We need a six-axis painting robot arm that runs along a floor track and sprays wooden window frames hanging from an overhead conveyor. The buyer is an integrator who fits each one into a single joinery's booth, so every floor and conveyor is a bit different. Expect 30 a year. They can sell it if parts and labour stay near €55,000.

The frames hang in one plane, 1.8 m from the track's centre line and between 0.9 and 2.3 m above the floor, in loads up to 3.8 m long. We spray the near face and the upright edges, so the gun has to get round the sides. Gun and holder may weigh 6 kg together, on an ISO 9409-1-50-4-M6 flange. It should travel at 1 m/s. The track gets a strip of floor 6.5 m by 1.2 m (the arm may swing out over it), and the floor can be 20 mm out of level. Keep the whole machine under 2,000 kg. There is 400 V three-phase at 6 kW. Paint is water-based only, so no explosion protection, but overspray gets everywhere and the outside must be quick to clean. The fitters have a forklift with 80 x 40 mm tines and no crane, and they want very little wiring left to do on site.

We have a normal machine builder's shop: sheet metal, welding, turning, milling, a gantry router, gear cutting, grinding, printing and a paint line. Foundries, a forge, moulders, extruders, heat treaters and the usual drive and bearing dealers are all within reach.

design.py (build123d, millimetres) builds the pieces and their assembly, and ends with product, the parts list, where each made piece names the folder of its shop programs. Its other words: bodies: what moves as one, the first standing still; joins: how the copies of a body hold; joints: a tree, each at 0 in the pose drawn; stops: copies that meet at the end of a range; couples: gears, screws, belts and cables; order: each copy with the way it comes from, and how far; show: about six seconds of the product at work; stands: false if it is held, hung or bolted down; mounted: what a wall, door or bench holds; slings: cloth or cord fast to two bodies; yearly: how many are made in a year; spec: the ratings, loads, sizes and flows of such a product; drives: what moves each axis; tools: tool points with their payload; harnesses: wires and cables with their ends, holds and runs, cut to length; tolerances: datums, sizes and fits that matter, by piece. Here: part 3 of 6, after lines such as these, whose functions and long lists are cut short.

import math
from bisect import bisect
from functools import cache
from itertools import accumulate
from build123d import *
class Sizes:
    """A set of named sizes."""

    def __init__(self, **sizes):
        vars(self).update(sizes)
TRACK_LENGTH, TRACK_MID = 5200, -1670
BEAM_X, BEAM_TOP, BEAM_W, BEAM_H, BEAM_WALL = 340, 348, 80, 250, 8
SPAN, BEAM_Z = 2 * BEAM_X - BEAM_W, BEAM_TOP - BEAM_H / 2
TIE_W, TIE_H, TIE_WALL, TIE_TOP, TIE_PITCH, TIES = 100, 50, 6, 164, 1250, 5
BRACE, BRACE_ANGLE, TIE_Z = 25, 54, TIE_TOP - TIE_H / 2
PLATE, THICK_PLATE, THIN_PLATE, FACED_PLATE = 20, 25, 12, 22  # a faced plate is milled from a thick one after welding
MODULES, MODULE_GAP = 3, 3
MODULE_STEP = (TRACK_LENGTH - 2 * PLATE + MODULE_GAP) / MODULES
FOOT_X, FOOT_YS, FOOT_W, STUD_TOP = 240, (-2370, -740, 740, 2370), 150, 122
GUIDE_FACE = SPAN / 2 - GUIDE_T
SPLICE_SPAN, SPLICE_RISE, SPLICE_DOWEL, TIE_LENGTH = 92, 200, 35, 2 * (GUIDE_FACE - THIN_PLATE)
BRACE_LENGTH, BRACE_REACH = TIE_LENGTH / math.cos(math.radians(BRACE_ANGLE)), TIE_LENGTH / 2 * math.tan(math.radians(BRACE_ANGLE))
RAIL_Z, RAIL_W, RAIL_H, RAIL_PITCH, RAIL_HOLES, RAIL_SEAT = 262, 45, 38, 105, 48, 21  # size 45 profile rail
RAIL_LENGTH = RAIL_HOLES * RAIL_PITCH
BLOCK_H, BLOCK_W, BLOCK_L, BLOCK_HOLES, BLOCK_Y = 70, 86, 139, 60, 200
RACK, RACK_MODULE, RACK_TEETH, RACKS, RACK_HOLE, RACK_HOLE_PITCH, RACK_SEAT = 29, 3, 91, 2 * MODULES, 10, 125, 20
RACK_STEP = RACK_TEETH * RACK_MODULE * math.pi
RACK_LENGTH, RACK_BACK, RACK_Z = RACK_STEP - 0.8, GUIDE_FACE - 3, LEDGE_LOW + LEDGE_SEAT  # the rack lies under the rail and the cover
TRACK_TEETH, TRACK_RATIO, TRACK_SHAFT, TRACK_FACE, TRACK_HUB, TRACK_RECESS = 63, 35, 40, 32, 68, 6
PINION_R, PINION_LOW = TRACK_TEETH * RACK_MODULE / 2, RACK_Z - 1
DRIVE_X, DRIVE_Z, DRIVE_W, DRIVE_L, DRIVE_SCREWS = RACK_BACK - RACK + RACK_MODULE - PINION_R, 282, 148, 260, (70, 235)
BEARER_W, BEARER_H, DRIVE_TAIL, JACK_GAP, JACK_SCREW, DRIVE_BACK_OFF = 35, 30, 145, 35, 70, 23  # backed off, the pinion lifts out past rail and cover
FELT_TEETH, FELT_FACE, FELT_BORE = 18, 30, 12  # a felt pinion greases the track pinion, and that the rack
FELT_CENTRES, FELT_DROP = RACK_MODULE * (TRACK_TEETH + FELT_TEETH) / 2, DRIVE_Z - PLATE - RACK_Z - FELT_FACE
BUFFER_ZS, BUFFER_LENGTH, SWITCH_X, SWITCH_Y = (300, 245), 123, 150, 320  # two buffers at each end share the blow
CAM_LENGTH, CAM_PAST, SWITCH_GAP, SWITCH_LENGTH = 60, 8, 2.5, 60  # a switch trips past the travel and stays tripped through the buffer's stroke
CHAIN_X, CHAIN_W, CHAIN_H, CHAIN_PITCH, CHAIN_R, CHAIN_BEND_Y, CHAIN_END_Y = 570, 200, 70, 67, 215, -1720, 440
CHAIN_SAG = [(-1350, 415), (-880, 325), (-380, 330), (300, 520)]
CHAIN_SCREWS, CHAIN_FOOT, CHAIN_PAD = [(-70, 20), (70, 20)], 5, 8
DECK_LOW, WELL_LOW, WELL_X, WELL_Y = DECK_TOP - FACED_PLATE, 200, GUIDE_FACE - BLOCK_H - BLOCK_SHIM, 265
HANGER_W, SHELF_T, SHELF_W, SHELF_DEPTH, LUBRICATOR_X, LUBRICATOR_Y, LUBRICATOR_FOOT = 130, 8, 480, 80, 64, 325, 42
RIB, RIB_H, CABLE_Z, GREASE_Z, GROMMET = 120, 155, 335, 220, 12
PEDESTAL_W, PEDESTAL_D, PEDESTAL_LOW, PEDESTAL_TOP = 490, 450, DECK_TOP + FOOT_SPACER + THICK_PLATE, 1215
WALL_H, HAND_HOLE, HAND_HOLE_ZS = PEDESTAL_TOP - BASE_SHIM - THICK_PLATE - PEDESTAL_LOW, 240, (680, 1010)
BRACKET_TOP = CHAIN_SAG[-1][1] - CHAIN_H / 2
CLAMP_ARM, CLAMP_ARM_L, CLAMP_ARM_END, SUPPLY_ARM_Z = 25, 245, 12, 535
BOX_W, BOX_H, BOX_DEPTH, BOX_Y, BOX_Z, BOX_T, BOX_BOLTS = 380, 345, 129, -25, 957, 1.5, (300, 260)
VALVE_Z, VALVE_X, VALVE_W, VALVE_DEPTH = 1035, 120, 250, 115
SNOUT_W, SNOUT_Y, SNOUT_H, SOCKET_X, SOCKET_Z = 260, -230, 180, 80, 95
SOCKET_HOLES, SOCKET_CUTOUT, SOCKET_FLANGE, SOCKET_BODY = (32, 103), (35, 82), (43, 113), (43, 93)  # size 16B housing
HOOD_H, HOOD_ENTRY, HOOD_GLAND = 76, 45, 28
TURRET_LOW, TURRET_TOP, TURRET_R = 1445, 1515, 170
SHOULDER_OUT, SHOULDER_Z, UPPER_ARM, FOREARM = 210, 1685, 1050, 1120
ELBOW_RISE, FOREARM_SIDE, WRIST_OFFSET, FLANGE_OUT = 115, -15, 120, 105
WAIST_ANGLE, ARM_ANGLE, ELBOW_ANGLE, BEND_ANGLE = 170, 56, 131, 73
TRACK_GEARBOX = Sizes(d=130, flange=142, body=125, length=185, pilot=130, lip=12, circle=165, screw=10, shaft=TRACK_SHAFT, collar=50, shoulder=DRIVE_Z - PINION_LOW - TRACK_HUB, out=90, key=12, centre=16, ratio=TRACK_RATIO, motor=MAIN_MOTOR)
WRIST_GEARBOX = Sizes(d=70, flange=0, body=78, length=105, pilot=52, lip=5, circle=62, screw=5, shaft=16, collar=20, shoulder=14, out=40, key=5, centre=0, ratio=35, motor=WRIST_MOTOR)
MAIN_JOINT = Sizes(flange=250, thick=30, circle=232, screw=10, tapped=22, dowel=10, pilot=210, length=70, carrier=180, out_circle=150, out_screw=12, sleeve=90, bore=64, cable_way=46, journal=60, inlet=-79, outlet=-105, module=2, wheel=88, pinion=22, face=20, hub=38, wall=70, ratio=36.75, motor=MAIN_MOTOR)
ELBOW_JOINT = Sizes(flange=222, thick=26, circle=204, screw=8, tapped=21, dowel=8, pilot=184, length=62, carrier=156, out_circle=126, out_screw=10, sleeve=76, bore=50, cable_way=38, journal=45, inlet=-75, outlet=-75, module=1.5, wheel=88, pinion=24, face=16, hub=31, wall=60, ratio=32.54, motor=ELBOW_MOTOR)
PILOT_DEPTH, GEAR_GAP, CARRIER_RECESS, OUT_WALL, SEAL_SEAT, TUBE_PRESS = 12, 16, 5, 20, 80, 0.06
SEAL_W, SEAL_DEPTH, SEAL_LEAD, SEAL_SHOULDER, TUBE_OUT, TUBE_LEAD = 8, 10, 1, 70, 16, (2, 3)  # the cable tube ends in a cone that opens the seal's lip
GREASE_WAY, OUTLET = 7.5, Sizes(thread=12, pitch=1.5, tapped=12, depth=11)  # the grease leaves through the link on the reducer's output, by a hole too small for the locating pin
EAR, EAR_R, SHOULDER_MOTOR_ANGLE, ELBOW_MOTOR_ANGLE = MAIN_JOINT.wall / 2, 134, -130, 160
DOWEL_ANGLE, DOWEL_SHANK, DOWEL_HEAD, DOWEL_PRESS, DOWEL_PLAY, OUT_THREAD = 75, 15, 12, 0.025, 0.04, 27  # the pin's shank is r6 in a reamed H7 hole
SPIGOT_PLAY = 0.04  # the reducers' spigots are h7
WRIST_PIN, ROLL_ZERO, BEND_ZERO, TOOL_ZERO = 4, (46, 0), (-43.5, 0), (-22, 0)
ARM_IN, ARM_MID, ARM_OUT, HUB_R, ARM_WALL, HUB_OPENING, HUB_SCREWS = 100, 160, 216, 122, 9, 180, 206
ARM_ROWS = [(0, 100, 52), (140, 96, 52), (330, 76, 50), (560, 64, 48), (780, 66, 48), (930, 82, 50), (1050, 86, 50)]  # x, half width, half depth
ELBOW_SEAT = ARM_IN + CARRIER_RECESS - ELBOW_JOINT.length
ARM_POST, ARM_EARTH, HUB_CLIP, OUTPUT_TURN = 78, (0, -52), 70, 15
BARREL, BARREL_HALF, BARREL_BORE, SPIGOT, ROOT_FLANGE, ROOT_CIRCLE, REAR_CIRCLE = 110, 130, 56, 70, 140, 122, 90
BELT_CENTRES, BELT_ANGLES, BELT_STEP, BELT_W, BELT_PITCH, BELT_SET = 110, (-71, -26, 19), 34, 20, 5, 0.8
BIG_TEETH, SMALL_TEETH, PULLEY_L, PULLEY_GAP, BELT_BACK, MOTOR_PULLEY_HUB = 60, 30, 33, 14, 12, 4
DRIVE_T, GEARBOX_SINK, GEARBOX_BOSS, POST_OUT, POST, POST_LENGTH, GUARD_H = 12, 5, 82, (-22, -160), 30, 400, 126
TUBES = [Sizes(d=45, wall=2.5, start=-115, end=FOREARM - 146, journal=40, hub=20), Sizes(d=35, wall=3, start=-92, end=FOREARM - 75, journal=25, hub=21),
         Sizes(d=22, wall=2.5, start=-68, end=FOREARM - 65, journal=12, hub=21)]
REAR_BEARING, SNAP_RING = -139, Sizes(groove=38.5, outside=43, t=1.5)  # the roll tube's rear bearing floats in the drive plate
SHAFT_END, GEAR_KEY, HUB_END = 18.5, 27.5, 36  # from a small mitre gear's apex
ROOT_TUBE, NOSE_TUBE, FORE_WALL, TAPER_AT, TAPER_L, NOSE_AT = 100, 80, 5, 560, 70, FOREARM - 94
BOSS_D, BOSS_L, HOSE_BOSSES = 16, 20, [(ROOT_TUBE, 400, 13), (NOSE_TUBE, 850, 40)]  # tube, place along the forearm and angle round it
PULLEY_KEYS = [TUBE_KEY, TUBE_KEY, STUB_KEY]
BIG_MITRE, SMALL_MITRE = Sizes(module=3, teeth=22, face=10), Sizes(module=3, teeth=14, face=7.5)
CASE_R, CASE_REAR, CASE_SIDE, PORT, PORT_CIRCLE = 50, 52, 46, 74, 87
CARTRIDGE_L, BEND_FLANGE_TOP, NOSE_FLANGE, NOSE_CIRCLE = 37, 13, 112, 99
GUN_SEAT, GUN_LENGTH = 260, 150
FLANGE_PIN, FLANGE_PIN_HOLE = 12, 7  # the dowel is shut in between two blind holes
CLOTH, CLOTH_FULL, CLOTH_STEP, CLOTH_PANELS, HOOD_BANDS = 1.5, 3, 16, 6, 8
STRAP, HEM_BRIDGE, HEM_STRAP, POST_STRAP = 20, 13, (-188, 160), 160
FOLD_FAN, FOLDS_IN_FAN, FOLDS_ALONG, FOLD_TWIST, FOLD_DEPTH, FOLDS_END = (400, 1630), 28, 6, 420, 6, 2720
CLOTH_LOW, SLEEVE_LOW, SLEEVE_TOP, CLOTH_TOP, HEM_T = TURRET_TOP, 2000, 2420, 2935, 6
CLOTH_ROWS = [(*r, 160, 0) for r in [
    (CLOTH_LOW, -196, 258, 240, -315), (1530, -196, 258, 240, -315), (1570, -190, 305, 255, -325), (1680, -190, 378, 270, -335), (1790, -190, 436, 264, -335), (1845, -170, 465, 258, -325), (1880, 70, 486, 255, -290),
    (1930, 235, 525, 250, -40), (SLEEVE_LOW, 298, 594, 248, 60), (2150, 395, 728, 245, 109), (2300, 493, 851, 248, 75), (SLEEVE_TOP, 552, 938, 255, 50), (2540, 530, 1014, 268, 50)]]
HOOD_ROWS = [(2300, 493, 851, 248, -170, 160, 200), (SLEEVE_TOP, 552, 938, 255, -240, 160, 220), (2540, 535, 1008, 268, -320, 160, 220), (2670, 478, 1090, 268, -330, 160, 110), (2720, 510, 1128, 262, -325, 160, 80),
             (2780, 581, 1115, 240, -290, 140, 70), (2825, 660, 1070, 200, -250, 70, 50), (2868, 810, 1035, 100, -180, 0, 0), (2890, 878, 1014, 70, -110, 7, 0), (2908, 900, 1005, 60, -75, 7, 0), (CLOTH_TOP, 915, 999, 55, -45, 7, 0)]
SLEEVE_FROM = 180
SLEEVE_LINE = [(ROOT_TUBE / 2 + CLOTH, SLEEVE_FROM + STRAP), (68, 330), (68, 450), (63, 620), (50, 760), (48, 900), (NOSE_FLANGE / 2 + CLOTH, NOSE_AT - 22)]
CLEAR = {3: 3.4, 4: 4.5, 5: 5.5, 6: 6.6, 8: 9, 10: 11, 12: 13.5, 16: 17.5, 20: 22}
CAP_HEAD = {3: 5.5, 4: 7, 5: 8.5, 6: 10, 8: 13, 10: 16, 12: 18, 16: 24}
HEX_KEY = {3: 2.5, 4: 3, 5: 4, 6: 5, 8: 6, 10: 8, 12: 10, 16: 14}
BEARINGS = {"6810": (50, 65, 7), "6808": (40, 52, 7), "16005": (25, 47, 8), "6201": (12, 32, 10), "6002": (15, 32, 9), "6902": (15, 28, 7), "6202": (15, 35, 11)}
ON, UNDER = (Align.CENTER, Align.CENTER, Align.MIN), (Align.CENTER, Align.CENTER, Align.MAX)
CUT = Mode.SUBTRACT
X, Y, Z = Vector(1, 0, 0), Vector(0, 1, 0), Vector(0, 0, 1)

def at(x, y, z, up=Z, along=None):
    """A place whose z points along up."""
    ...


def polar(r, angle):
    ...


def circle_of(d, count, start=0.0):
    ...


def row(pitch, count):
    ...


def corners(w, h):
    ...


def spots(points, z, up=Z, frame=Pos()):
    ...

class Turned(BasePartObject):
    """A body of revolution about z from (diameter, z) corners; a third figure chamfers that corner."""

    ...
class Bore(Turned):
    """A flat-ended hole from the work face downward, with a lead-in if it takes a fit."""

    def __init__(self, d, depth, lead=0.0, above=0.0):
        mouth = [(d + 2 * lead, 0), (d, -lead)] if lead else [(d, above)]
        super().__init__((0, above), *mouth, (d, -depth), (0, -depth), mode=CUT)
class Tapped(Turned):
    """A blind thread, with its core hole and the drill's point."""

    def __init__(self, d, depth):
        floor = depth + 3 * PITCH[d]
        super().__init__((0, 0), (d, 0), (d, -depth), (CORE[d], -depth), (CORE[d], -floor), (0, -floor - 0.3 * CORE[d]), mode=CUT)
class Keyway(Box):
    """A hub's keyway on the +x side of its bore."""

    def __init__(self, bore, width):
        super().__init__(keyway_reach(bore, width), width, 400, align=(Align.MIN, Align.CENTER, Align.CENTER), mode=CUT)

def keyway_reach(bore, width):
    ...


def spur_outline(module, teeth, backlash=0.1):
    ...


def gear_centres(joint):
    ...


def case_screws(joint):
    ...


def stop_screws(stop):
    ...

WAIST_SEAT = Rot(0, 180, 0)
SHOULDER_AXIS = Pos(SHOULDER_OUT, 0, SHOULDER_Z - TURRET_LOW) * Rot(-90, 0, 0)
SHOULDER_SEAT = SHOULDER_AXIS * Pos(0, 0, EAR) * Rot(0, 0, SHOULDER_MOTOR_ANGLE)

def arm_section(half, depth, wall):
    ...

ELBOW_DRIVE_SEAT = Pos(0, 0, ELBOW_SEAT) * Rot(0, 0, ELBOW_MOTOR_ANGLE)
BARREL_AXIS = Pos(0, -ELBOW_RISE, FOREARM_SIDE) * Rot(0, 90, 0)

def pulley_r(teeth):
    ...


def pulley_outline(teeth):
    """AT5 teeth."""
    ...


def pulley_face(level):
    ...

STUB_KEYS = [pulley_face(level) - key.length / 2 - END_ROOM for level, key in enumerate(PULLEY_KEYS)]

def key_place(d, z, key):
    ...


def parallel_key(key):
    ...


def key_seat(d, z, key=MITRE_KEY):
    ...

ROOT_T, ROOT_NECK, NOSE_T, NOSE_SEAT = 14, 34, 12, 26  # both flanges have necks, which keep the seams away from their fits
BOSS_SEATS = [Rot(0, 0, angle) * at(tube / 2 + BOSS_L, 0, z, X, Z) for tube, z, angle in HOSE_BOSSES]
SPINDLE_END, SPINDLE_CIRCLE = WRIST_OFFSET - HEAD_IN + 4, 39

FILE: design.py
def make_tool_flange():
    with BuildPart() as flange:  # ISO 9409-1-50-4-M6
        Turned((0, SHAFT_END), (15, SHAFT_END, 0.5), (15, 84), (20, 84, 0.5), (20, 94), (63, 94, 0.5), (63, FLANGE_OUT, 0.5), (31.5, FLANGE_OUT, 0.5), (31.5, FLANGE_OUT - 5), (0, FLANGE_OUT - 5))
        add(key_seat(15, GEAR_KEY), mode=CUT)
        with Locations(spots(circle_of(50, 4, 45), FLANGE_OUT)):
            Bore(6, 11)
        with Locations((25, 0, FLANGE_OUT)):
            Bore(6, FLANGE_PIN_HOLE)
        with Locations((*TOOL_ZERO, FLANGE_OUT)):
            Bore(WRIST_PIN, 11)
        with Locations(at(0, 0, SHAFT_END, -Z)):
            Tapped(6, 13)
    return flange.part


def make_gun_holder():
    end = GUN_SEAT - FLANGE_OUT
    with BuildPart() as holder:
        Turned((0, -4), (31.46, -4, 0.5), (31.46, 0), (63, 0, 0.5), (63, 10, 1), (32, 10), (26, 40), (26, end, 0.5), (15.96, end), (15.96, end + 28, 0.5), (0, end + 28))
        with Locations(spots(circle_of(50, 4, 45), 10)):
            Bore(CLEAR[6], 10)
        with Locations(at(25, 0, 0, -Z)):
            Bore(6, FLANGE_PIN_HOLE)
        with Locations((*TOOL_ZERO, 10)):
            Bore(CLEAR[WRIST_PIN], 10)
    return holder.part


# ---------------------------------------------------------------- stretch cover

def smooth_rows(rows, step, low, high):
    """Rows at even steps from the row at low to the one at high, on curves that pass through the given ones without overshoot."""
    spans = [math.hypot(b[0] - a[0], 0.4 * max(abs(q - p) for p, q in zip(a[1:], b[1:]))) for a, b in zip(rows, rows[1:])]
    rates = [[(q - p) / h for p, q in zip(a, b)] for a, b, h in zip(rows, rows[1:], spans)]
    slopes = [rates[0], *([2 * p * q / (p + q) if p * q > 0 else 0 for p, q in zip(a, b)] for a, b in zip(rates, rates[1:])), rates[-1]]
    run, out = [0, *accumulate(spans)], []
    start, end = (s for s, r in zip(run, rows) if r[0] in (low, high))
    count = round((end - start) / step)
    for i in range(count + 1):
        s = start + i * (end - start) / count
        k = min(bisect(run, s), len(spans)) - 1
        t, h = (s - run[k]) / spans[k], spans[k]
        out.append([(1 + 2 * t) * (1 - t) ** 2 * a + t * (1 - t) ** 2 * h * p + t * t * (3 - 2 * t) * b + t * t * (t - 1) * h * q for a, b, p, q in zip(rows[k], rows[k + 1], slopes[k], slopes[k + 1])])
    return out


def fold_height(u, z, across):
    """Folds fan out from the shoulder and run in a slow twist up the arm."""
    du, dz = FOLD_FAN[0] - u, z - FOLD_FAN[1]
    fan = math.sin(FOLDS_IN_FAN * math.atan2(dz, du)) * min(1, (math.hypot(du, dz) / 330) ** 2)
    twist = math.sin(2 * math.pi * (FOLDS_ALONG * across + z / FOLD_TWIST) + 1.2 * math.sin(9 * across))
    share = (1 + math.tanh((z - FOLD_FAN[1] - 230) / 60)) / 2
    return FOLD_DEPTH * (fan * (1 - share) + twist * share) * max(0, min(1, (FOLDS_END - z) / 150, (z - CLOTH_LOW - 20) / 40))


def cloth_line(row, side, shares):
    """Points along the outer (1) or inner (-1) half of the cover at one height; shares gives their spacing from its length."""
    z, rear, front, outer, inner, mid, lean = row
    half, depth = (front - rear) / 2, (outer if side > 0 else inner) - mid
    turns = [k * math.pi / 400 for k in range(401)]
    fine = [(side * half * math.copysign(abs(math.cos(t)) ** (2 / CLOTH_FULL), math.cos(t)), depth * abs(math.sin(t)) ** (2 / CLOTH_FULL)) for t in turns]
    run, points = [0, *accumulate(map(math.dist, fine, fine[1:]))], []
    for s in shares(run[-1]):
        i = bisect(run, s) - 1
        x, y = (a + (b - a) * (s - run[i]) / (run[i + 1] - run[i]) for a, b in zip(fine[i], fine[i + 1]))
        u, out = rear + half + x, y / depth
        points.append(Vector(u, mid + y + fold_height(u, z, s / run[-1]) * out ** 2, z) if side > 0 else Vector(u + lean * out ** 2 * (3 - 2 * out) * (0.7 + 0.3 * x / half), mid + y, z))
    return points


def cloth_ring(row):
    outer = cloth_line(row, 1, lambda length: [length * k / 44 for k in range(44)])
    near = 30 * (outer[1] - outer[0]).length
    inner = cloth_line(row, -1, lambda length: [near * t + (length - near) * t * t * (3 - 2 * t) for t in (k / 30 for k in range(30))])
    return inner[15:] + outer + inner[:15]


def panel_curves(points):
    """A smooth closed curve through the points, one stretch for each panel that the cover is sewn from."""
    loop, seams = points * 2, [k * len(points) // CLOTH_PANELS for k in range(CLOTH_PANELS + 1)]
    slope = {k: ((loop[k + 1] - loop[k - 1]) * 45 - (loop[k + 2] - loop[k - 2]) * 9 + loop[k + 3] - loop[k - 3]) / 60 for k in seams}
    return Wire([Edge.make_spline(loop[a:b + 1], tangents=[slope[a], slope[b]], parameters=list(range(a, b + 1)), scale=False) for a, b in zip(seams, seams[1:])])


def cloth_rings(rows, low, high, out=0.0, first=0):
    """Closed curves round the cover from hem to hem, out from its inside."""
    grid, rings = [cloth_ring(r) for r in smooth_rows(rows, CLOTH_STEP, low, high)[first:]], []
    for j, line in enumerate(grid):
        below, above, points = grid[max(j - 1, 0)], grid[min(j + 1, len(grid) - 1)], []
        for k, p in enumerate(line):
            normal = (line[(k + 1) % len(line)] - line[k - 1]).cross(above[k] - below[k]).normalized()
            level = Vector(normal.X, normal.Y)
            points.append(p + (normal if 0 < j < len(grid) - 1 else level / level.dot(level)) * out)
        rings.append(panel_curves(points))
    return rings


def cloth_skin(rings, bands):
    """One side of the cloth, lofted band by band."""
    ends = [k * (len(rings) - 1) // bands for k in range(bands + 1)]
    return [face for a, b in zip(ends, ends[1:]) for face in Shell.make_loft(rings[a:b + 1]).faces()]


def cloth_tube(rows, low, high, bands=1, under=0, first=0):
    inside, outside = (cloth_rings(rows, low, high, out - under, first) for out in (0, CLOTH))
    with BuildPart() as tube:
        add(Solid(Shell([*cloth_skin(inside, bands), *cloth_skin(outside, bands), *(Face(outside[k], [inside[k]]) for k in (0, -1))])), clean=False)
    return tube.part


COVERS = {"shoulder_hood": (CLOTH_ROWS, CLOTH_LOW, SLEEVE_LOW), "arm_sleeve": (CLOTH_ROWS, SLEEVE_LOW, SLEEVE_TOP), "elbow_hood": (HOOD_ROWS, SLEEVE_TOP, CLOTH_TOP)}


def make_shoulder_hood():
    return cloth_tube(*COVERS["shoulder_hood"], HOOD_BANDS)


def make_arm_sleeve():
    return cloth_tube(*COVERS["arm_sleeve"])


def make_elbow_hood():
    return cloth_tube(*COVERS["elbow_hood"], HOOD_BANDS)


def sleeve_body(grow):
    line = [(2 * (r + grow), z) for r, z in SLEEVE_LINE]
    with BuildPart() as body:
        Turned((0, SLEEVE_FROM), (line[0][0], SLEEVE_FROM), *line, (line[-1][0], NOSE_AT), (0, NOSE_AT))
    return body.part


def make_forearm_sleeve():
    with BuildPart() as sleeve:
        add(sleeve_body(CLOTH))
        add(sleeve_body(0), mode=CUT)
        with Locations(BOSS_SEATS):
            Bore(BOSS_D + 2, BOSS_L)  # buttonholes
    return sleeve.part


def strap(outline, width):
    """A hook-and-loop strap closed round an outline; the cover is sewn to it."""
    with BuildPart() as band:
        with BuildSketch():
            add(outline)
            offset(amount=CLOTH)
            add(outline, mode=CUT)
        extrude(amount=width / 2, both=True)
    return band.part


def make_hem_strap():
    return strap(Rectangle(HEM_BRIDGE, HEM_T), STRAP)


def make_arm_strap():
    return strap(arm_section(*ARM_ROWS[3][1:], 0), STRAP)


def make_post_strap():
    """Sewn all round the inside of the hood's neck; its free end closes round the hose post."""
    loop, hem = strap(Rectangle(POST, POST), STRAP), cloth_tube(*COVERS["elbow_hood"], under=CLOTH, first=-3)
    with BuildPart() as band:
        add(hem, clean=False)
        with Locations(SWING.inverse() * MAST * Pos(0, 0, -POST_STRAP)):
            add(loop)
            Box(POST, POST, 4 * STRAP, mode=CUT)
    return band.part


def make_root_strap():
    return strap(Circle(ROOT_TUBE / 2), STRAP)


def make_cuff_strap():
    return strap(Circle(NOSE_FLANGE / 2), NOSE_T)


# ---------------------------------------------------------------- bought units

def ring(outer, inner, height):
    with BuildPart() as part:
        Turned((inner, 0), (outer, 0), (outer, height), (inner, height))
    return part.part


def hexagon(flats, height, bore=0, shank=0, length=0):
    """A nut, or with a shank a hexagon bolt or spacer."""
    with BuildPart() as part:
        with BuildSketch():
            RegularPolygon(flats / 2, 6, major_radius=False)
        extrude(amount=height)
        if shank:
            Turned((0, 0), (shank, 0), (shank, -length, shank / 12), (0, -length))
        if bore:
            with Locations((0, 0, height)):
                Bore(bore, 2.5 * bore if shank else height)
    return part.part


@cache
def socket_screw(standard, d, length):
    with BuildPart() as screw:
        head = {"ISO4762": [(0, d), (CAP_HEAD[d], d, d / 10), (CAP_HEAD[d], 0)], "ISO7380": [(0, 0.55 * d), (0.85 * d, 0.55 * d), (1.75 * d, 0.15 * d), (1.75 * d, 0)], "ISO4026": [(0, 0)]}[standard]
        Turned(*head, (d, 0), (d, -length, min(0.6, d / 8)), (0, -length))
        with BuildSketch(Plane.XY.offset(head[0][1])):
            RegularPolygon({"ISO4762": HEX_KEY[d], "ISO7380": 2 * d / 3, "ISO4026": d / 2}[standard] / 2, 6, major_radius=False)
        extrude(amount=-0.4 * d, mode=CUT)
    return screw.part


@cache
def bearing_ring(size, outer):
    bore, outside, width = BEARINGS[size]
    split, land = (bore + share * (outside - bore) for share in (0.32, 0.75))
    track = lambda d, half: [(d, width / 2 - half), (d - 1.5, width / 2 - half), (d - 1.5, width / 2 + half), (d, width / 2 + half)]
    with BuildPart() as race:
        if outer:
            Turned((outside, 0, 0.4), (land, 0), (land, 0.3), (split + 0.1, 0.3), *track(split + 0.1, 1), (split + 0.1, width - 0.3), (land, width - 0.3), (land, width), (outside, width, 0.4))
        else:
            Turned((bore, 0, 0.4), (split, 0), *track(split, 1.05), (split, width), (bore, width, 0.4))
    return race.part


def make_levelling_stud():
    with BuildPart() as stud:
        Turned((0, 0), (20, 0, 0.6), (20, -120, 0.6), (0, -120))
    return stud.part


@cache
def lip_seal(shaft, seat):
    with BuildPart() as seal:  # as fitted, with the lip's squeeze taken up
        Turned((seat, 0, 0.4), (seat, SEAL_W), (shaft, SEAL_W), (shaft, SEAL_W - 1.5), (seat - 3, SEAL_W - 1.5), (seat - 3, 0))
    return seal.part


def make_grease_nipple():
    with BuildPart() as nipple:
        add(hexagon(8, 3, shank=6, length=6))
        Turned((0, 3), (4.5, 3), (4.5, 5), (6.5, 6.5), (4, 9), (0, 9))
    return nipple.part


def make_relief_plug():
    with BuildPart() as plug:
        add(hexagon(14, 5, shank=OUTLET.thread, length=10))
        Turned((0, 5), (11, 5), (11, 10, 1), (0, 10))
    return plug.part


def make_felt_axle():
    end = FELT_DROP + FELT_FACE + 0.2
    with BuildPart() as axle:
        add(hexagon(17, FELT_DROP - 0.2, shank=10, length=10))
        Turned((0, 0), (FELT_BORE - 0.1, 0), (FELT_BORE - 0.1, end), (20, end), (20, end + 2), (0, end + 2))
        with Locations((0, 0, FELT_DROP + FELT_FACE / 2)):
            Bore(4, 2 * FELT_DROP, above=2)
            Cylinder(1.5, 2 * FELT_BORE, rotation=(90, 0, 0), mode=CUT)
    return axle.part


def make_felt_pinion():
    with BuildPart() as pinion:
        extrude(spur_outline(RACK_MODULE, FELT_TEETH), FELT_FACE, dir=Z)
        Hole(FELT_BORE / 2)
    return pinion.part


def wave_spring(spring):
    middle = (spring.high - spring.t) / 2
    rims = [Edge.make_spline([(*polar(d / 2, a), middle + polar(middle + 0.2, 3 * a)[0]) for a in range(0, 360, 10)], periodic=True) for d in (spring.inside, spring.outside)]
    with BuildPart() as washer:
        extrude(Face.make_surface_from_curves(*rims), spring.t, dir=Z)
    return washer.part


def make_snap_ring():
    with BuildPart() as clip:
        add(ring(SNAP_RING.outside, SNAP_RING.groove, SNAP_RING.t))
        with Locations((SNAP_RING.groove / 2, 0)):
            Box(10, 4, 10, mode=CUT)
    return clip.part


def grommet(bore):
    half, lip = THIN_PLATE / 2, GROMMET + 4
    with BuildPart() as sleeve:
        Turned((bore, -half - 2), (lip, -half - 2, 1), (lip, -half), (GROMMET, -half), (GROMMET, half), (lip, half), (lip, half + 2, 1), (bore, half + 2))
    return sleeve.part


EARTH_COLLAR = 4


def make_earth_stud():
    with BuildPart() as stud:
        add(hexagon(10, EARTH_COLLAR, shank=6, length=9))
        Cylinder(3, EARTH_COLLAR + 8, align=ON)
        with Locations((0, 0, EARTH_COLLAR + 1.2)):
            add(hexagon(10, 5))
    return stud.part


def make_lock_nut():
    with BuildPart() as nut:
        Turned((50, 0), (54, 0), (54, 1), (70, 3), (70, 11), (50, 11))
        with PolarLocations(35, 4):
            Box(5, 6, 30, mode=CUT)
    return nut.part


def make_stack_nut():
    with BuildPart() as nut:
        add(hexagon(13, 6.8, 8))
        Turned((8, 6.8), (12.2, 6.8), (12.2, 9.2, 0.9), (8, 9.2))
    return nut.part


def stop_buffer(stop):
    with BuildPart() as buffer:
        Turned((0, -stop.stud), (stop.stud, -stop.stud, 0.6), (stop.stud, 0), (stop.pad, 0), (stop.pad, stop.pad_length, 2), (0, stop.pad_length))
    return buffer.part


def make_track_buffer():
    with BuildPart() as buffer:
        Turned((0, -PLATE), (20, -PLATE, 1), (20, 0), (42, 0), (42, 75, 2), (14, 75), (14, BUFFER_LENGTH - 14), (34, BUFFER_LENGTH - 14), (34, BUFFER_LENGTH, 3), (0, BUFFER_LENGTH))
    return buffer.part


def rail_section(play):
    half = [(RAIL_W / 2, 0), (RAIL_W / 2, 12), (16, 18), (16, 23), (RAIL_W / 2, 29), (RAIL_W / 2, RAIL_H)]
    with BuildSketch() as section:
        Polygon(*half, *[(-x, y) for x, y in half[::-1]], align=None)
        if play:
            offset(amount=play, kind=Kind.INTERSECTION)
    return Plane.XZ * section.sketch


def make_guide_rail():
    with BuildPart() as rail:
        extrude(rail_section(0), RAIL_LENGTH / 2, both=True)
        with Locations([(0, y, RAIL_H) for y in row(RAIL_PITCH, RAIL_HOLES)]):
            Turned((0, 0), (20, 0), (20, RAIL_SEAT - RAIL_H), (14, RAIL_SEAT - RAIL_H), (14, -RAIL_H), (0, -RAIL_H), mode=CUT)
    return rail.part


def make_guide_block():
    with BuildPart() as block:
        with Locations((0, 0, BLOCK_H)):
            Box(BLOCK_W, 97, BLOCK_H - 9.5, align=UNDER)
        with Locations((0, 0, BLOCK_H - 6)):
            Box(BLOCK_W - 2, BLOCK_L, BLOCK_H - 16, align=UNDER)
        extrude(rail_section(0.03), BLOCK_L, both=True, mode=CUT)
        with Locations(spots(corners(BLOCK_HOLES, BLOCK_HOLES), BLOCK_H)):
            Bore(10, 17)
    return block.part


def motor_barrel(motor, length, top):
    with BuildPart() as barrel:
        with BuildSketch(Plane.XY.offset(top)):
            RegularPolygon(motor.circle / 2 - motor.screw, 8, major_radius=False, rotation=22.5)
            Rectangle(motor.frame, motor.frame, mode=Mode.INTERSECT)
        extrude(amount=-length)
    return barrel.part


def motor_sockets(motor):
    """The mouths of the power and the encoder socket."""
    out = motor.frame / 2 + 15
    if motor.axial:
        return [at(out - 2, y, 12 - motor.stator, -Z) for y in (-11, 11)]
    return [at(out, -18, z, -Y) for z in (20 - motor.stator, 20 - motor.stator - motor.brake - motor.encoder)]


@cache
def motor_stator(motor):
    with BuildPart() as stator:
        with BuildSketch() as flange:
            Rectangle(motor.frame, motor.frame)
            chamfer(flange.vertices(), motor.frame / 12)
            with Locations(circle_of(motor.circle, 4, 45)):
                Circle(CLEAR[motor.screw] / 2, mode=CUT)
        extrude(amount=-motor.flange)
        add(motor_barrel(motor, motor.stator, 0))
        Turned((0, 0), (motor.pilot, 0), (motor.pilot, 3, 0.5), (0, 3))
        with Locations((motor.frame / 2 + 10, 0, 22 - motor.stator)):
            Box(*((28, 40, 20) if motor.axial else (38, 36, 34)))
        Cylinder(motor.shaft / 2 + 0.03, 3 * motor.stator, mode=CUT)
        with Locations((0, 0, -motor.stator / 2)):
            Cylinder(0.27 * motor.frame + 0.5, 0.6 * motor.stator + 0.1, mode=CUT)
    return stator.part

def shaft_key(shaft, width, start, end):
    with BuildPart() as key:
        with BuildSketch(Plane(at(0, 0, (start + end) / 2, X, Z))):
            SlotOverall(end - start, width)
        extrude(amount=keyway_reach(shaft, width) - 0.3)
    return key.part


@cache
def motor_rotor(motor):
    tail = -motor.stator - motor.brake - 12
    with BuildPart() as rotor:
        Turned((0, tail), (motor.shaft, tail), (motor.shaft, motor.out, 0.5), (0, motor.out))
        with Locations((0, 0, -motor.stator / 2)):
            Cylinder(0.27 * motor.frame, 0.6 * motor.stator)
        add(shaft_key(motor.shaft, motor.key, 0.42 * motor.out, motor.out - 1))
    return rotor.part


@cache
def motor_brake(motor):
    with BuildPart() as brake:
        add(motor_barrel(motor, motor.brake, -motor.stator))
        Cylinder(motor.shaft / 2 + 0.1, 4 * motor.stator, mode=CUT)
    return brake.part


@cache
def motor_encoder(motor):
    top = -motor.stator - motor.brake
    with BuildPart() as encoder:
        Turned((motor.shaft + 1, top), (motor.frame - 6, top), (motor.frame - 6, top - motor.encoder, 4), (0, top - motor.encoder), (0, top - 13), (motor.shaft + 1, top - 13))
        if not motor.axial:
            with Locations((motor.frame / 2 + 6, 0, top - motor.encoder + 20)):
                Box(42, 36, 26)
    return encoder.part


def gearbox_split(box):
    return box.motor.out + 4 - box.length


@cache
def gearbox_housing(box):
    motor, split, rear = box.motor, gearbox_split(box), -box.length
    with BuildPart() as housing:
        Turned((0, box.lip), (box.pilot, box.lip, 0.5), (box.pilot, 0), (box.d + 0.2, 0), (box.d + 0.2, -box.body), (0, -box.body))
        with Locations((0, 0, -box.body)):
            Box(motor.frame + 1, motor.frame + 1, box.length - box.body, align=UNDER)
        if box.flange:
            Box(box.flange, box.flange, 40, align=UNDER)
        Turned((0, box.lip), (box.collar + 0.06, box.lip), (box.collar + 0.06, -16), (box.d - 20, -16), (box.d - 20, split), (motor.shaft + 16.06, split), (motor.shaft + 16.06, rear + 7),
               (motor.shaft + 8, rear + 7), (motor.shaft + 8, rear + 4), (motor.pilot, rear + 4), (motor.pilot, rear), (0, rear), mode=CUT)
        with Locations(circle_of(box.circle, 4, 45)):
            Bore(box.screw, 2.4 * box.screw)
        with Locations(spots(circle_of(motor.circle, 4, 45), rear, -Z)):
            Bore(motor.screw, 2.4 * motor.screw)
    return housing.part


@cache
def gearbox_output(box):
    split = gearbox_split(box)
    with BuildPart() as carrier:
        Turned((0, box.out), (box.shaft, box.out, 0.5), (box.shaft, box.shoulder), (box.collar, box.shoulder), (box.collar, -16.05), (box.d - 21, -16.05), (box.d - 21, split + 0.05), (0, split + 0.05))
        add(shaft_key(box.shaft, box.key, box.shoulder + 3, box.out - 2))
        if box.centre:
            with Locations((0, 0, box.out)):
                Bore(box.centre, 2.25 * box.centre)  # DIN 332 threaded centre hole
    return carrier.part


@cache
def gearbox_input(box):
    bore, split, rear = box.motor.shaft, gearbox_split(box), 7.05 - box.length
    with BuildPart() as sun:
        Turned((bore, rear), (bore + 16, rear), (bore + 16, split), (bore, split))
        Keyway(bore, box.motor.key)
    return sun.part


@cache
def reducer_case(j):
    s, c = j.sleeve + 0.06, j.carrier + 0.06
    with BuildPart() as case:
        Turned((s, -PILOT_DEPTH), (j.pilot - SPIGOT_PLAY, -PILOT_DEPTH, 0.5), (j.pilot - SPIGOT_PLAY, 0), (j.flange, 0), (j.flange, j.thick, 1), (j.pilot, j.thick), (j.pilot, j.length - 8, 1), (c, j.length - 8), (c, j.length - 16),
               (c + 14, j.length - 16), (c + 14, 14), (s, 14), (s, 6), (s + 12, 6), (s + 12, -4), (s, -4))
        Turned((s + 24, 6), (c, 6), (c, 14), (s + 24, 14), mode=CUT)  # the room of the cycloid stage, open to the gear room at its cranks
        with Locations(spots(circle_of(s + 42, 3, 60), 6)):
            Bore(16, 6 + PILOT_DEPTH)
        with Locations(spots(case_screws(j), j.thick)):
            Bore(CLEAR[j.screw], j.thick)
    return case.part


@cache
def reducer_output(j):
    with BuildPart() as carrier:
        Turned((j.bore, 14.05), (j.carrier + 14, 14.05), (j.carrier + 14, j.length - 16.05), (j.carrier - SPIGOT_PLAY, j.length - 16.05), (j.carrier - SPIGOT_PLAY, j.length, 0.5), (j.bore, j.length))
        with Locations(spots(circle_of(j.out_circle, 12), j.length)):
            Bore(j.out_screw, OUT_THREAD)
        with Locations((*polar(j.out_circle / 2, DOWEL_ANGLE), j.length)):
            Bore(j.dowel, DOWEL_HEAD + 2)
        with Locations((*polar(j.out_circle / 2, j.outlet), j.length)):
            Bore(GREASE_WAY, j.length)
    return carrier.part


@cache
def diamond_pin(d):
    """Clocks a link on its reducer. The shank is pressed into a blind hole in the bare link; the head slides into the reducer and is relieved toward the spigot, which does the centring."""
    with BuildPart() as pin:
        with BuildSketch():
            Polygon((0.4 * d, 0), (0, 0.65 * d), (-0.4 * d, 0), (0, -0.65 * d), align=None)
        extrude(amount=DOWEL_HEAD)
        Turned((0, 0), (d - DOWEL_PLAY, 0), (d - DOWEL_PLAY, DOWEL_HEAD, 0.8), (0, DOWEL_HEAD), mode=Mode.INTERSECT)
        Turned((0, 0), (d + DOWEL_PRESS, 0), (d + DOWEL_PRESS, -DOWEL_SHANK, 0.8), (0, -DOWEL_SHANK))
    return pin.part


def reducer_input(j):
    end = -GEAR_GAP - 3
    with BuildPart() as sleeve:
        Turned((j.bore, end), (j.sleeve, end, 0.5), (j.sleeve, -3.95), (j.sleeve + 12, -3.95), (j.sleeve + 12, 5.95), (j.sleeve, 5.95), (j.sleeve, 13.5), (j.bore, 13.5))
        with Locations(spots(circle_of(j.sleeve - 12, 6), end, -Z)):
            Bore(5, 14)
    return sleeve.part


MOTOR_PULLEY_MID = WRIST_GEARBOX.shoulder + MOTOR_PULLEY_HUB + 13


def make_motor_pulley():
    d, end = 2 * pulley_r(SMALL_TEETH), MOTOR_PULLEY_MID + 13
    with BuildPart() as pulley:
        with BuildSketch(Plane.XY.offset(end - 25)):
            Polygon(*pulley_outline(SMALL_TEETH), align=None)
        extrude(amount=24)
        with Locations((0, 0, end - 26), (0, 0, end - 1.5)):
            Cylinder(d / 2 + 3.5, 1.5, align=ON)
        with Locations((0, 0, WRIST_GEARBOX.shoulder)):
            Cylinder(17, MOTOR_PULLEY_HUB, align=ON)
        Cylinder(WRIST_GEARBOX.shaft / 2, 100, mode=CUT)
        Keyway(WRIST_GEARBOX.shaft, WRIST_GEARBOX.key)
        with Locations(at(-d / 2, 0, MOTOR_PULLEY_MID, -X)):
            Bore(5, d / 2)
    return pulley.part


def make_wrist_belt():
    big, small = pulley_r(BIG_TEETH) + 0.02, pulley_r(SMALL_TEETH) + 0.02
    lean = math.degrees(math.acos((big - small) / BELT_CENTRES))
    with BuildPart() as belt:
        for back, mode in ((1.5, Mode.ADD), (0, CUT)):
            far = lambda a: Vector(BELT_CENTRES, 0) + polar(small + back, a)
            with BuildSketch():
                with BuildLine():
                    ThreePointArc(*[polar(big + back, a) for a in (lean, 180, -lean)])
                    ThreePointArc(*[far(a) for a in (-lean, 0, lean)])
                    for a in (lean, -lean):
                        Line(polar(big + back, a), far(a))
                make_face()
            extrude(amount=BELT_W, dir=-Z, mode=mode)
    return belt.part


@cache
def chain_path():
    """The chain's centre line in (y, z): lower run, bend, and the sagging upper run."""
    low = 3 + CHAIN_H / 2
    with BuildLine() as path:
        Line((CHAIN_END_Y, low), (CHAIN_BEND_Y, low))
        ThreePointArc((CHAIN_BEND_Y, low), (CHAIN_BEND_Y - CHAIN_R, low + CHAIN_R), (CHAIN_BEND_Y, low + 2 * CHAIN_R))
        Spline((CHAIN_BEND_Y, low + 2 * CHAIN_R), *CHAIN_SAG, tangents=[(1, 0), (1, 0)])
        Line(CHAIN_SAG[-1], (CHAIN_END_Y, CHAIN_SAG[-1][1]))
    return path.wire()


def make_energy_chain():
    path = chain_path()
    links = round(path.length / CHAIN_PITCH)
    pins = [path @ (k / links) for k in range(links + 1)]
    sides = [Z.cross(path % (k / links)) * (CHAIN_H / 2) for k in range(links + 1)]
    bars = [Location((a + b) / 2, math.degrees(math.atan2((b - a).Y, (b - a).X))) * Pos(0, side * (CHAIN_H / 2 - 4)) for a, b in zip(pins, pins[1:]) for side in (-1, 1)]
    ends = [(0, CHAIN_END_Y, z) for z in (3 + CHAIN_PAD, BRACKET_TOP)]
    with BuildPart() as chain:
        with BuildSketch(Plane.YZ.offset(-CHAIN_W / 2), Plane.YZ.offset(CHAIN_W / 2 - 14)):
            Polygon(*[p - s for p, s in zip(pins, sides)], *[p + s for p, s in zip(pins, sides)][::-1], align=None)
            with Locations(pins[1:-1]):
                RegularPolygon(9, 6, mode=CUT)
        extrude(amount=14, dir=X)
        with BuildSketch(Plane.YZ):
            with Locations(bars):
                Rectangle(42, 6)
        extrude(amount=CHAIN_W / 2 - 13, both=True)
        with Locations(ends):
            Box(CHAIN_W - 10, 70, CHAIN_FOOT, align=ON)
            with Locations((0, -10)):
                Box(120, 60, CHAIN_FOOT, align=ON, mode=CUT)
            with Locations(spots(CHAIN_SCREWS, CHAIN_FOOT)):
                Bore(CLEAR[6], CHAIN_FOOT)
        with Locations((0, CHAIN_END_Y + 55, 5 + CHAIN_PAD)):  # strain relief tongue
            Box(14, 50, 5, align=ON)
    return chain.part


CLIP_BORE, CLIP_OFFSET, CLAMP_BORE, CLAMP_RISE, CLAMP_POST = 14, 18, 37, 30, 75
CLAMP_BORES, CLAMP_POSTS = {"Supply clamp": 39, "Waist clamp": 28, "Arm clamp": 22}, {"Short clamp post": 25, "Clamp post": 60, "Long clamp post": 110}


def make_hose_clip():
    with BuildPart() as clip:
        with Locations((0, (CLIP_OFFSET - 8) / 2)):
            Box(15, CLIP_OFFSET + 8, 1.6, align=ON)
        with Locations(at(0, CLIP_OFFSET, CLIP_BORE / 2 + 2, X)):
            Turned((CLIP_BORE, -9), (CLIP_BORE + 4, -9), (CLIP_BORE + 4, 9), (CLIP_BORE, 9))
        Hole(CLEAR[6] / 2)
    return clip.part


@cache
def pipe_clamp(bore):
    with BuildPart() as clamp:
        add(hexagon(13, CLAMP_RISE - bore / 2 - 3, shank=8, length=10))
        with Locations(at(0, 0, CLAMP_RISE, Y)):
            Cylinder(bore / 2 + 5, 20)
            Box(bore + 30, 6, 20)
            Cylinder(bore / 2, 20, mode=CUT)
    return clamp.part


def make_edge_guard():
    r = HAND_HOLE / 2
    with BuildPart() as guard:
        with BuildSketch(Plane.XZ.rotated((0, 0, -124))):
            with Locations((r + 4, 0)):
                RectangleRounded(14, THIN_PLATE + 4, 1.5)
            with Locations((r, 0)):
                Rectangle(20, THIN_PLATE, align=(Align.MIN, Align.CENTER), mode=CUT)
        revolve(axis=Axis.Z, revolution_arc=90)
    return guard.part


def make_lubricator():
    with BuildPart() as cartridge:
        Turned((0, -SHELF_T), (10, -SHELF_T, 0.8), (10, 0), (LUBRICATOR_FOOT, 0), (LUBRICATOR_FOOT, 25, 2), (30, 25), (30, 30), (54, 42), (54, 92), (58, 92), (58, 104, 2), (50, 104), (50, 126, 6), (0, 126))
    return cartridge.part


def make_limit_switch():
    with BuildPart() as switch:
        Turned((0, 0), (12, 0, 0.5), (12, 52), (10, 52), (10, SWITCH_LENGTH), (0, SWITCH_LENGTH))
    return switch.part


def make_air_regulator():
    with BuildPart() as regulator:
        Box(44, 66, 46, align=ON)
        Turned((0, 46), (14, 46), (14, 75), (0, 75))
        with Locations(at(0, 12, 97, -Y)):
            Turned((0, 0), (52, 0, 3), (52, 28, 2), (44, 28), (44, 26), (0, 26))
        with Locations(at(0, -33, 23, -Y)):
            Turned((0, 0), (30, 0), (30, 28, 3), (0, 28))
        with Locations(spots([(0, -27), (0, 27)], 0, -Z)):
            Bore(5, 12)
    return regulator.part


def make_paint_regulator():
    with BuildPart() as regulator:
        Turned((0, -112), (32, -112, 2), (32, -88), (20, -88), (20, -70), (32, -70), (32, -36), (22, -36), (22, 0), (72, 0), (72, 34), (86, 34), (86, 58, 3), (18, 58), (18, 70), (0, 70))
        with Locations(spots([(0, -27), (0, 27)], 0, -Z)):
            Bore(5, 12)
    return regulator.part


def make_trigger_valve():
    with BuildPart() as valve:
        Box(26, 70, 24, align=ON)
        with Locations((0, 10, 24)):
            Box(22, 30, 30, align=ON)
        with Locations(spots([(0, -27), (0, 27)], 0, -Z)):
            Bore(5, 12)
    return valve.part


def make_panel_socket():
    with BuildPart() as socket:
        Box(*SOCKET_FLANGE, 5, align=ON)
        Box(*SOCKET_BODY, 28, align=ON)
        Box(34, SOCKET_CUTOUT[1] - 10, 16, align=UNDER)
        with BuildSketch(Plane.YZ.offset(-24), Plane.YZ.offset(21.5)):  # locking lever
            with Locations((0, 25)):
                SlotOverall(44, 18, rotation=90)
            with Locations((0, 44)):
                SlotCenterToCenter(12, 6.2, rotation=90, mode=CUT)
        extrude(amount=2.5, dir=X)
        with Locations((0, 0, 28)):
            Box(34.4, SOCKET_BODY[1] - 8.6, 14, align=UNDER, mode=CUT)
        with Locations(spots(corners(*SOCKET_HOLES), 5)):
            Bore(CLEAR[4], 5)
    return socket.part


def make_hood_plug():
    with BuildPart() as plug:
        Box(*SOCKET_BODY, HOOD_H, align=ON)
        fillet(plug.edges().group_by(Axis.Z)[-1].filter_by(Axis.X), 14)
        Box(34, SOCKET_BODY[1] - 9, 12, align=UNDER)
        with Locations(at(0, 0, 10, X)):
            Cylinder(3, 52)
        with Locations(at(0, -SOCKET_BODY[1] / 2, HOOD_ENTRY, -Y)):
            Turned((0, 0), (42, 0), (42, 10), (40, 10), (40, HOOD_GLAND, 3), (0, HOOD_GLAND))  # M32 gland
    return plug.part


def gland(thread, bore, flats, height):
    with BuildPart() as body:
        add(hexagon(flats, height / 3, shank=thread, length=8))
        Turned((0, 0), (flats - 1, 0), (flats - 1, height, 1.5), (0, height))
        Cylinder(bore / 2, 3 * height, mode=CUT)
    return body.part


def make_conduit_gland():
    with BuildPart() as fitting:
        add(gland(50, 9, 62, 40))
        with Locations((0, 0, 40)):
            Bore(47.5, 36)
    return fitting.part


GUN_PORTS = [at(x, 34, 30, Y) for x in (-11, 11)]
SWIVEL_L, SWIVEL_ON = 38, 8


def make_hose_swivel():
    with BuildPart() as swivel:
        add(hexagon(19, 14))
        Turned((0, 0), (18, 0), (18, SWIVEL_L - 10, 1), (13, SWIVEL_L - 10), (13, SWIVEL_L), (0, SWIVEL_L))
        with Locations(at(0, 0, 0, -Z)):
            Bore(14, SWIVEL_ON)
            Bore(4, SWIVEL_L)
    return swivel.part


def make_spray_gun():
    with BuildPart() as gun:
        with BuildSketch():
            RectangleRounded(46, 50, 6)
        extrude(amount=88)
        Turned((0, 88), (36, 88), (36, 98), (52, 98, 1), (52, 118, 3), (38, 118), (34, 128), (10, 128), (6, 138), (0, 138))
        with Locations((0, -17, 118), (0, 17, 118)):  # tip guard
            Box(14, 10, GUN_LENGTH - 118, align=ON)
        with Locations(GUN_PORTS):
            Cylinder(7, 10, align=UNDER)
        with Locations(at(0, -25, 62, -Y)):  # filter cap
            Turned((0, 0), (10, 0), (10, 8), (20, 8), (20, 20, 2), (0, 20))
        with Locations(at(0, 0, 0, -Z)):
            Bore(16, 30)
        with Locations(at(0, -25, 15, -Y)):
            Bore(8, 25)
    return gun.part


# ---------------------------------------------------------------- places

SIDES = [Pos(0, TRACK_MID, 0) * Rot(0, 0, turn) for turn in (0, 180)]
ENDS = [Rot(0, 0, turn) for turn in (0, 180)]
END_PLATES = [side * at(0, -TRACK_LENGTH / 2, BEAM_Z, -Y) for side in SIDES]
FEET = [side * Pos(FOOT_X, y, 0) for side in SIDES for y in FOOT_YS]
FOOT_LOW = BEAM_TOP - BEAM_H - PLATE
RAILS = [side * at(GUIDE_FACE, 0, RAIL_Z, -X, -Z) for side in SIDES]
RACK_SEATS = [Pos(RACK_BACK, TRACK_MID + y, RACK_Z) for y in row(RACK_STEP, RACKS)]
BEAMS = [side * Pos(BEAM_X, y, 0) for side in SIDES for y in row(MODULE_STEP, MODULES)]
TIE_ENDS = [Pos(0, TRACK_MID + y) * end * at(GUIDE_FACE, 0, TIE_Z, -X) for y in row(TIE_PITCH, TIES) for end in ENDS]
BRACES = [(level, TRACK_MID + y) for level in (1, -1) for y in row(TIE_PITCH, TIES - 1)]
BRACE_ENDS = [Pos(0, y) * end * at(GUIDE_FACE, level * BRACE_REACH, TIE_Z, -X, level * Y) for level, y in BRACES for end in ENDS]
SPLICES = [side * at(GUIDE_FACE, y, BEAM_Z + z, -X) for side in SIDES for y in row(MODULE_STEP, MODULES - 1) for z in row(SPLICE_RISE, 2)]
SPLICE_SEATS = [splice * Pos(x, 0) for splice in SPLICES for x in row(SPLICE_SPAN, 2)]
BLOCKS = [end * at(GUIDE_FACE, y, RAIL_Z, -X, -Z) for end in ENDS for y in (-BLOCK_Y, BLOCK_Y)]
TRACK_PHASE = math.degrees(TRACK_MID / PINION_R)
TRACK_DRIVE = at(DRIVE_X, 0, DRIVE_Z, -Z, -X)
TRACK_PINION = Pos(DRIVE_X, 0, PINION_LOW) * Rot(0, 0, TRACK_PHASE)
FELT_AXLE = at(DRIVE_X - FELT_CENTRES, 0, DRIVE_Z - PLATE, -Z)
FELT_PINION = Pos(DRIVE_X - FELT_CENTRES, 0, RACK_Z) * Rot(0, 0, -TRACK_PHASE * TRACK_TEETH / FELT_TEETH)
JACK = at(DRIVE_X - DRIVE_TAIL, 0, DRIVE_Z - PLATE / 2, -X)
TRACK_MOTOR = TRACK_DRIVE * Pos(0, 0, -TRACK_GEARBOX.length)
SWITCHES, SWITCH_FACE = [Pos(SWITCH_X, y, WELL_LOW) for y in (-SWITCH_Y, SWITCH_Y)], TIE_TOP + THIN_PLATE + SWITCH_GAP - WELL_LOW
WELL_WALL = WELL_Y + THIN_PLATE / 2
CABLE_GROMMETS = [at(SWITCH_X, y, CABLE_Z, Y) for y in (-WELL_WALL, WELL_WALL)]
LUBRICATORS = [(math.copysign(LUBRICATOR_X, b.position.X), math.copysign(LUBRICATOR_Y, b.position.Y)) for b in BLOCKS]  # one for each guide block
CLAMP_ARMS = [at(0, PEDESTAL_D / 2, SUPPLY_ARM_Z, Y, -X), at(0, PEDESTAL_D / 2 - THIN_PLATE, SUPPLY_ARM_Z, -Y)]
BOX = at(PEDESTAL_W / 2, BOX_Y, BOX_Z, X)
VALVES = Pos(VALVE_X, -PEDESTAL_D / 2, VALVE_Z)
BASE = Pos(0, 0, PEDESTAL_TOP)
PANEL = BASE * at(0, SNOUT_Y, SOCKET_Z, -Y)
SWING = Rot(0, 0, WAIST_ANGLE)
TURRET = SWING * Pos(0, 0, TURRET_LOW)
SHOULDER = TURRET * SHOULDER_AXIS
ARM = SHOULDER * Rot(0, 0, -ARM_ANGLE)
ELBOW = ARM * Pos(UPPER_ARM, 0, 0) * Rot(0, 0, ELBOW_ANGLE)
FORE = ELBOW * BARREL_AXIS
WRIST = FORE * Pos(0, 0, FOREARM)
BEND = WRIST * Rot(0, -90, 0)
HEAD = BEND * Rot(0, 0, -BEND_ANGLE)
TOOL = HEAD * Pos(0, 0, WRIST_OFFSET) * Rot(0, 90, 0)
GUN = TOOL * Pos(0, 0, GUN_SEAT)
MAST = FORE * Pos(*POST_OUT, -BARREL_HALF - DRIVE_T)
FLIP = Rot(180, 0, 0)
HUBS = [ARM * Pos(x, 0, ARM_OUT) * Rot(0, 0, turn) for x, turn in ((0, 0), (UPPER_ARM, 180))]
TUBE_FRAMES = [FORE * Rot(0, 0, turn) for turn in (0, 180 - BEND_ANGLE - 180 / BIG_MITRE.teeth, 180 - BEND_ANGLE)]
CROSS = HEAD * Rot(0, 0, -180 / SMALL_MITRE.teeth)
ROLL_CARTRIDGE, BEND_CARTRIDGE = FORE * Pos(0, 0, NOSE_AT - 6), BEND * Pos(0, 0, CASE_SIDE - 6)


def main_axis(name, joint, seat, output, carrier, turned):
    """carrier holds motor and reducer case, turned is the link on the reducer's output."""
    motor = seat * Pos(gear_centres(joint), 0, -joint.wall)
    rotor = motor * Rot(0, 0, 180 / joint.pinion)
    return Sizes(name=name, joint=joint, seat=seat, output=output, carrier=carrier, turned=turned, motor=motor * Rot(0, 0, -90), rotor=rotor, pinion=rotor * Pos(0, 0, joint.motor.out))


def wrist_axis(name, level, tube):
    gearbox = FORE * Rot(0, 0, BELT_ANGLES[level]) * Pos(BELT_CENTRES, 0, -BARREL_HALF - GEARBOX_SINK - level * BELT_STEP) * FLIP
    return Sizes(name=name, level=level, tube=tube, gearbox=gearbox, motor=gearbox * Pos(0, 0, -WRIST_GEARBOX.length), pulley=TUBE_FRAMES[level] * Pos(0, 0, pulley_face(level)))


A1 = main_axis("waist", MAIN_JOINT, TURRET * WAIST_SEAT, at(0, 0, TURRET_LOW, -Z), "turret", "carriage")
A2 = main_axis("shoulder", MAIN_JOINT, TURRET * SHOULDER_SEAT, ARM * Pos(0, 0, EAR) * Rot(0, 0, OUTPUT_TURN), "turret", "upper arm")
A3 = main_axis("elbow", ELBOW_JOINT, ELBOW * ELBOW_DRIVE_SEAT, ARM * Pos(UPPER_ARM, 0, ELBOW_SEAT) * Rot(0, 0, OUTPUT_TURN), "forearm", "upper arm")
A4, A5, A6 = WRIST_AXES = [wrist_axis("roll", 0, "wrist"), wrist_axis("bend", 1, "bend tube"), wrist_axis("tool roll", 2, "tool shaft")]
MAIN_AXES, BIG_AXES = (A1, A2, A3), (A1, A2)

SCREWS = {
    "Rail screw": "ISO4762 M12x35", "Rack screw": "ISO4762 M8x35", "Short screw": "ISO4762 M6x8", "Wrist motor screw": "ISO4762 M5x16", "Block screw": "ISO4762 M10x35", "Cover screw": "ISO7380 M6x12", "Sheet screw": "ISO4762 M6x12", "Drive screw": "ISO4762 M10x40",
    "Bracket screw": "ISO4762 M10x25", "Box screw": "ISO4762 M8x20", "Board screw": "ISO4762 M3x6", "Valve screw": "ISO4762 M5x12", "Base screw": "ISO4762 M16x55", "Fork screw": "ISO4762 M12x25",
    "Plate screw": "ISO4762 M6x16", "Socket screw": "ISO4762 M4x10", "Main case screw": "ISO4762 M10x50", "Elbow case screw": "ISO4762 M8x45", "Main output screw": "ISO4762 M12x45",
    "Elbow output screw": "ISO4762 M10x40", "Gear screw": "ISO4762 M5x25", "Main motor screw": "ISO4762 M8x25", "Flange screw": "ISO4762 M6x20", "Wrist screw": "ISO4762 M5x16",
    "Forearm screw": "ISO4762 M8x35", "Drive plate screw": "ISO4762 M8x20", "Post screw": "ISO4762 M12x30", "Cap screw": "ISO4762 M4x12", "Guard screw": "ISO4762 M5x16",
    "Splice screw": "ISO4762 M12x35", "Tie screw": "ISO4762 M12x25", "Brace screw": "ISO4762 M10x25", "Clamp screw": "ISO4762 M5x25",
    "Shoulder stop screw": "ISO4762 M12x65", "Elbow stop screw": "ISO4762 M10x55", "Gearbox bolt": "ISO4762 M5x16", "Hub set screw": "ISO4026 M5x5", "Large set screw": "ISO4026 M8x12"}
COPIES = []


def fit(piece, shape, body, *places, stage=""):
    """Copies of a piece, each noted with its body and the stage of assembly at which it goes in."""
    for place in places:
        COPIES.append(Sizes(name=f"{piece}-{len(named(piece)) + 1}", piece=piece, body=body, place=place, stage=stage))
    return [place * shape for place in places]


def screws(piece, body, *places, stage=""):
    standard, size = SCREWS[piece].split(" M")
    return fit(piece, socket_screw(standard, *map(int, size.split("x"))), body, *places, stage=stage)


def on_modules(piece, shape, *places):
    """Copies of a piece of the track's modules, each noted with the module that it is welded into."""
    nearest = lambda place: min(range(len(BEAMS)), key=lambda k: (BEAMS[k].position - place.position).length)
    return [copy for place in places for copy in fit(piece, shape, "track", place, stage=f"module {nearest(place) + 1}")]


def each(axes, piece, shape, body, places):
    """The same piece at several axes; body and places are worked out from the axis."""
    return [copy for a in axes for copy in (fit(piece, shape, body(a), *places(a), stage=a.name) if shape else screws(piece, body(a), *places(a), stage=a.name))]


def named(piece, stage=None):
    return [c.name for c in COPIES if c.piece == piece and stage in (None, c.stage)]


def races(size, outer):
    """One ring of every bearing of that size."""
    return [copy for kind, stage, place, housing, shaft in BEARING_PLACES if kind == size
            for copy in fit(f"Bearing {size} {'outer' if outer else 'inner'}", bearing_ring(size, outer), housing if outer else shaft, place, stage=stage)]


def keys(piece, key):
    return [copy for kind, body, place, stage in KEYS if kind is key for copy in fit(piece, parallel_key(key), body, place, stage=stage)]


def stop_blocks(piece, block, stop):
    return [copy for kind, body, place in STOPS if kind is stop for copy in fit(piece, block, body, place, stage=body)]


def stop_bolts(piece, stop):
    return [copy for kind, body, place in STOPS if kind is stop for copy in screws(piece, body, *spots(stop_screws(stop), stop.high - stop.sink, frame=place), stage=body)]


def clamps(piece):
    return [copy for stage, (clamp, post, body, seat) in CABLE_CLAMPS.items() if clamp == piece for copy in fit(piece, pipe_clamp(CLAMP_BORES[piece]), body, seat * Pos(0, 0, CLAMP_POSTS.get(post, 0)), stage=stage)]


def posts(piece):
    standoff = hexagon(13, CLAMP_POSTS[piece], 8, 8, 10)
    return [copy for stage, (_, post, body, seat) in CABLE_CLAMPS.items() if post == piece for copy in fit(piece, standoff, body, seat, stage=stage)]


BEARING_PLACES = [
    ("6810", "roll rear", ROLL_CARTRIDGE, "forearm", "wrist"), ("6810", "roll front", ROLL_CARTRIDGE * Pos(0, 0, 21), "forearm", "wrist"),
    ("6810", "bend rear", BEND_CARTRIDGE, "wrist", "head"), ("6810", "bend front", BEND_CARTRIDGE * Pos(0, 0, 21), "wrist", "head"),
    ("6808", "neck", WRIST * Pos(0, 0, -47), "wrist", "bend tube"), ("6808", "plate", FORE * Pos(0, 0, REAR_BEARING), "forearm", "wrist"),
    ("16005", "roll", A4.pulley * Pos(0, 0, -PULLEY_L), "wrist", "bend tube"), ("6201", "bend", A5.pulley * Pos(0, 0, -PULLEY_L), "bend tube", "tool shaft"),
    ("6002", "neck", WRIST * Pos(0, 0, -45), "bend tube", "tool shaft"),
    ("6902", "near", BEND * Pos(0, 0, 36), "head", "cross shaft"), ("6902", "far", BEND * Pos(0, 0, SPINDLE_END - 7), "head", "cross shaft"),
    ("6202", "rear", TOOL * Pos(0, 0, 36), "head", "tool"), ("6202", "front", TOOL * Pos(0, 0, 73), "head", "tool")]
MOTOR_SCREW_SPOTS = lambda motor, frame: spots(circle_of(motor.circle, 4, 45), -motor.flange, -Z, frame)
GEARBOX_BOLTS = lambda a, lift: spots(circle_of(WRIST_GEARBOX.circle, 4, 45), DRIVE_T - GEARBOX_SINK + lift, frame=a.gearbox)  # a key reaches them past the pulley's flange
SMALL_GEARS = [("tool shaft", TUBE_FRAMES[2] * Pos(0, 0, FOREARM) * FLIP, "shaft"), ("cross shaft", CROSS, "near"), ("cross shaft", CROSS * Pos(0, 0, WRIST_OFFSET) * FLIP, "far"), ("tool", TOOL, "flange")]
KEYS = [(key, a.tube, TUBE_FRAMES[a.level] * key_place(TUBES[a.level].journal, STUB_KEYS[a.level], key), a.name) for a, key in zip(WRIST_AXES, PULLEY_KEYS)]
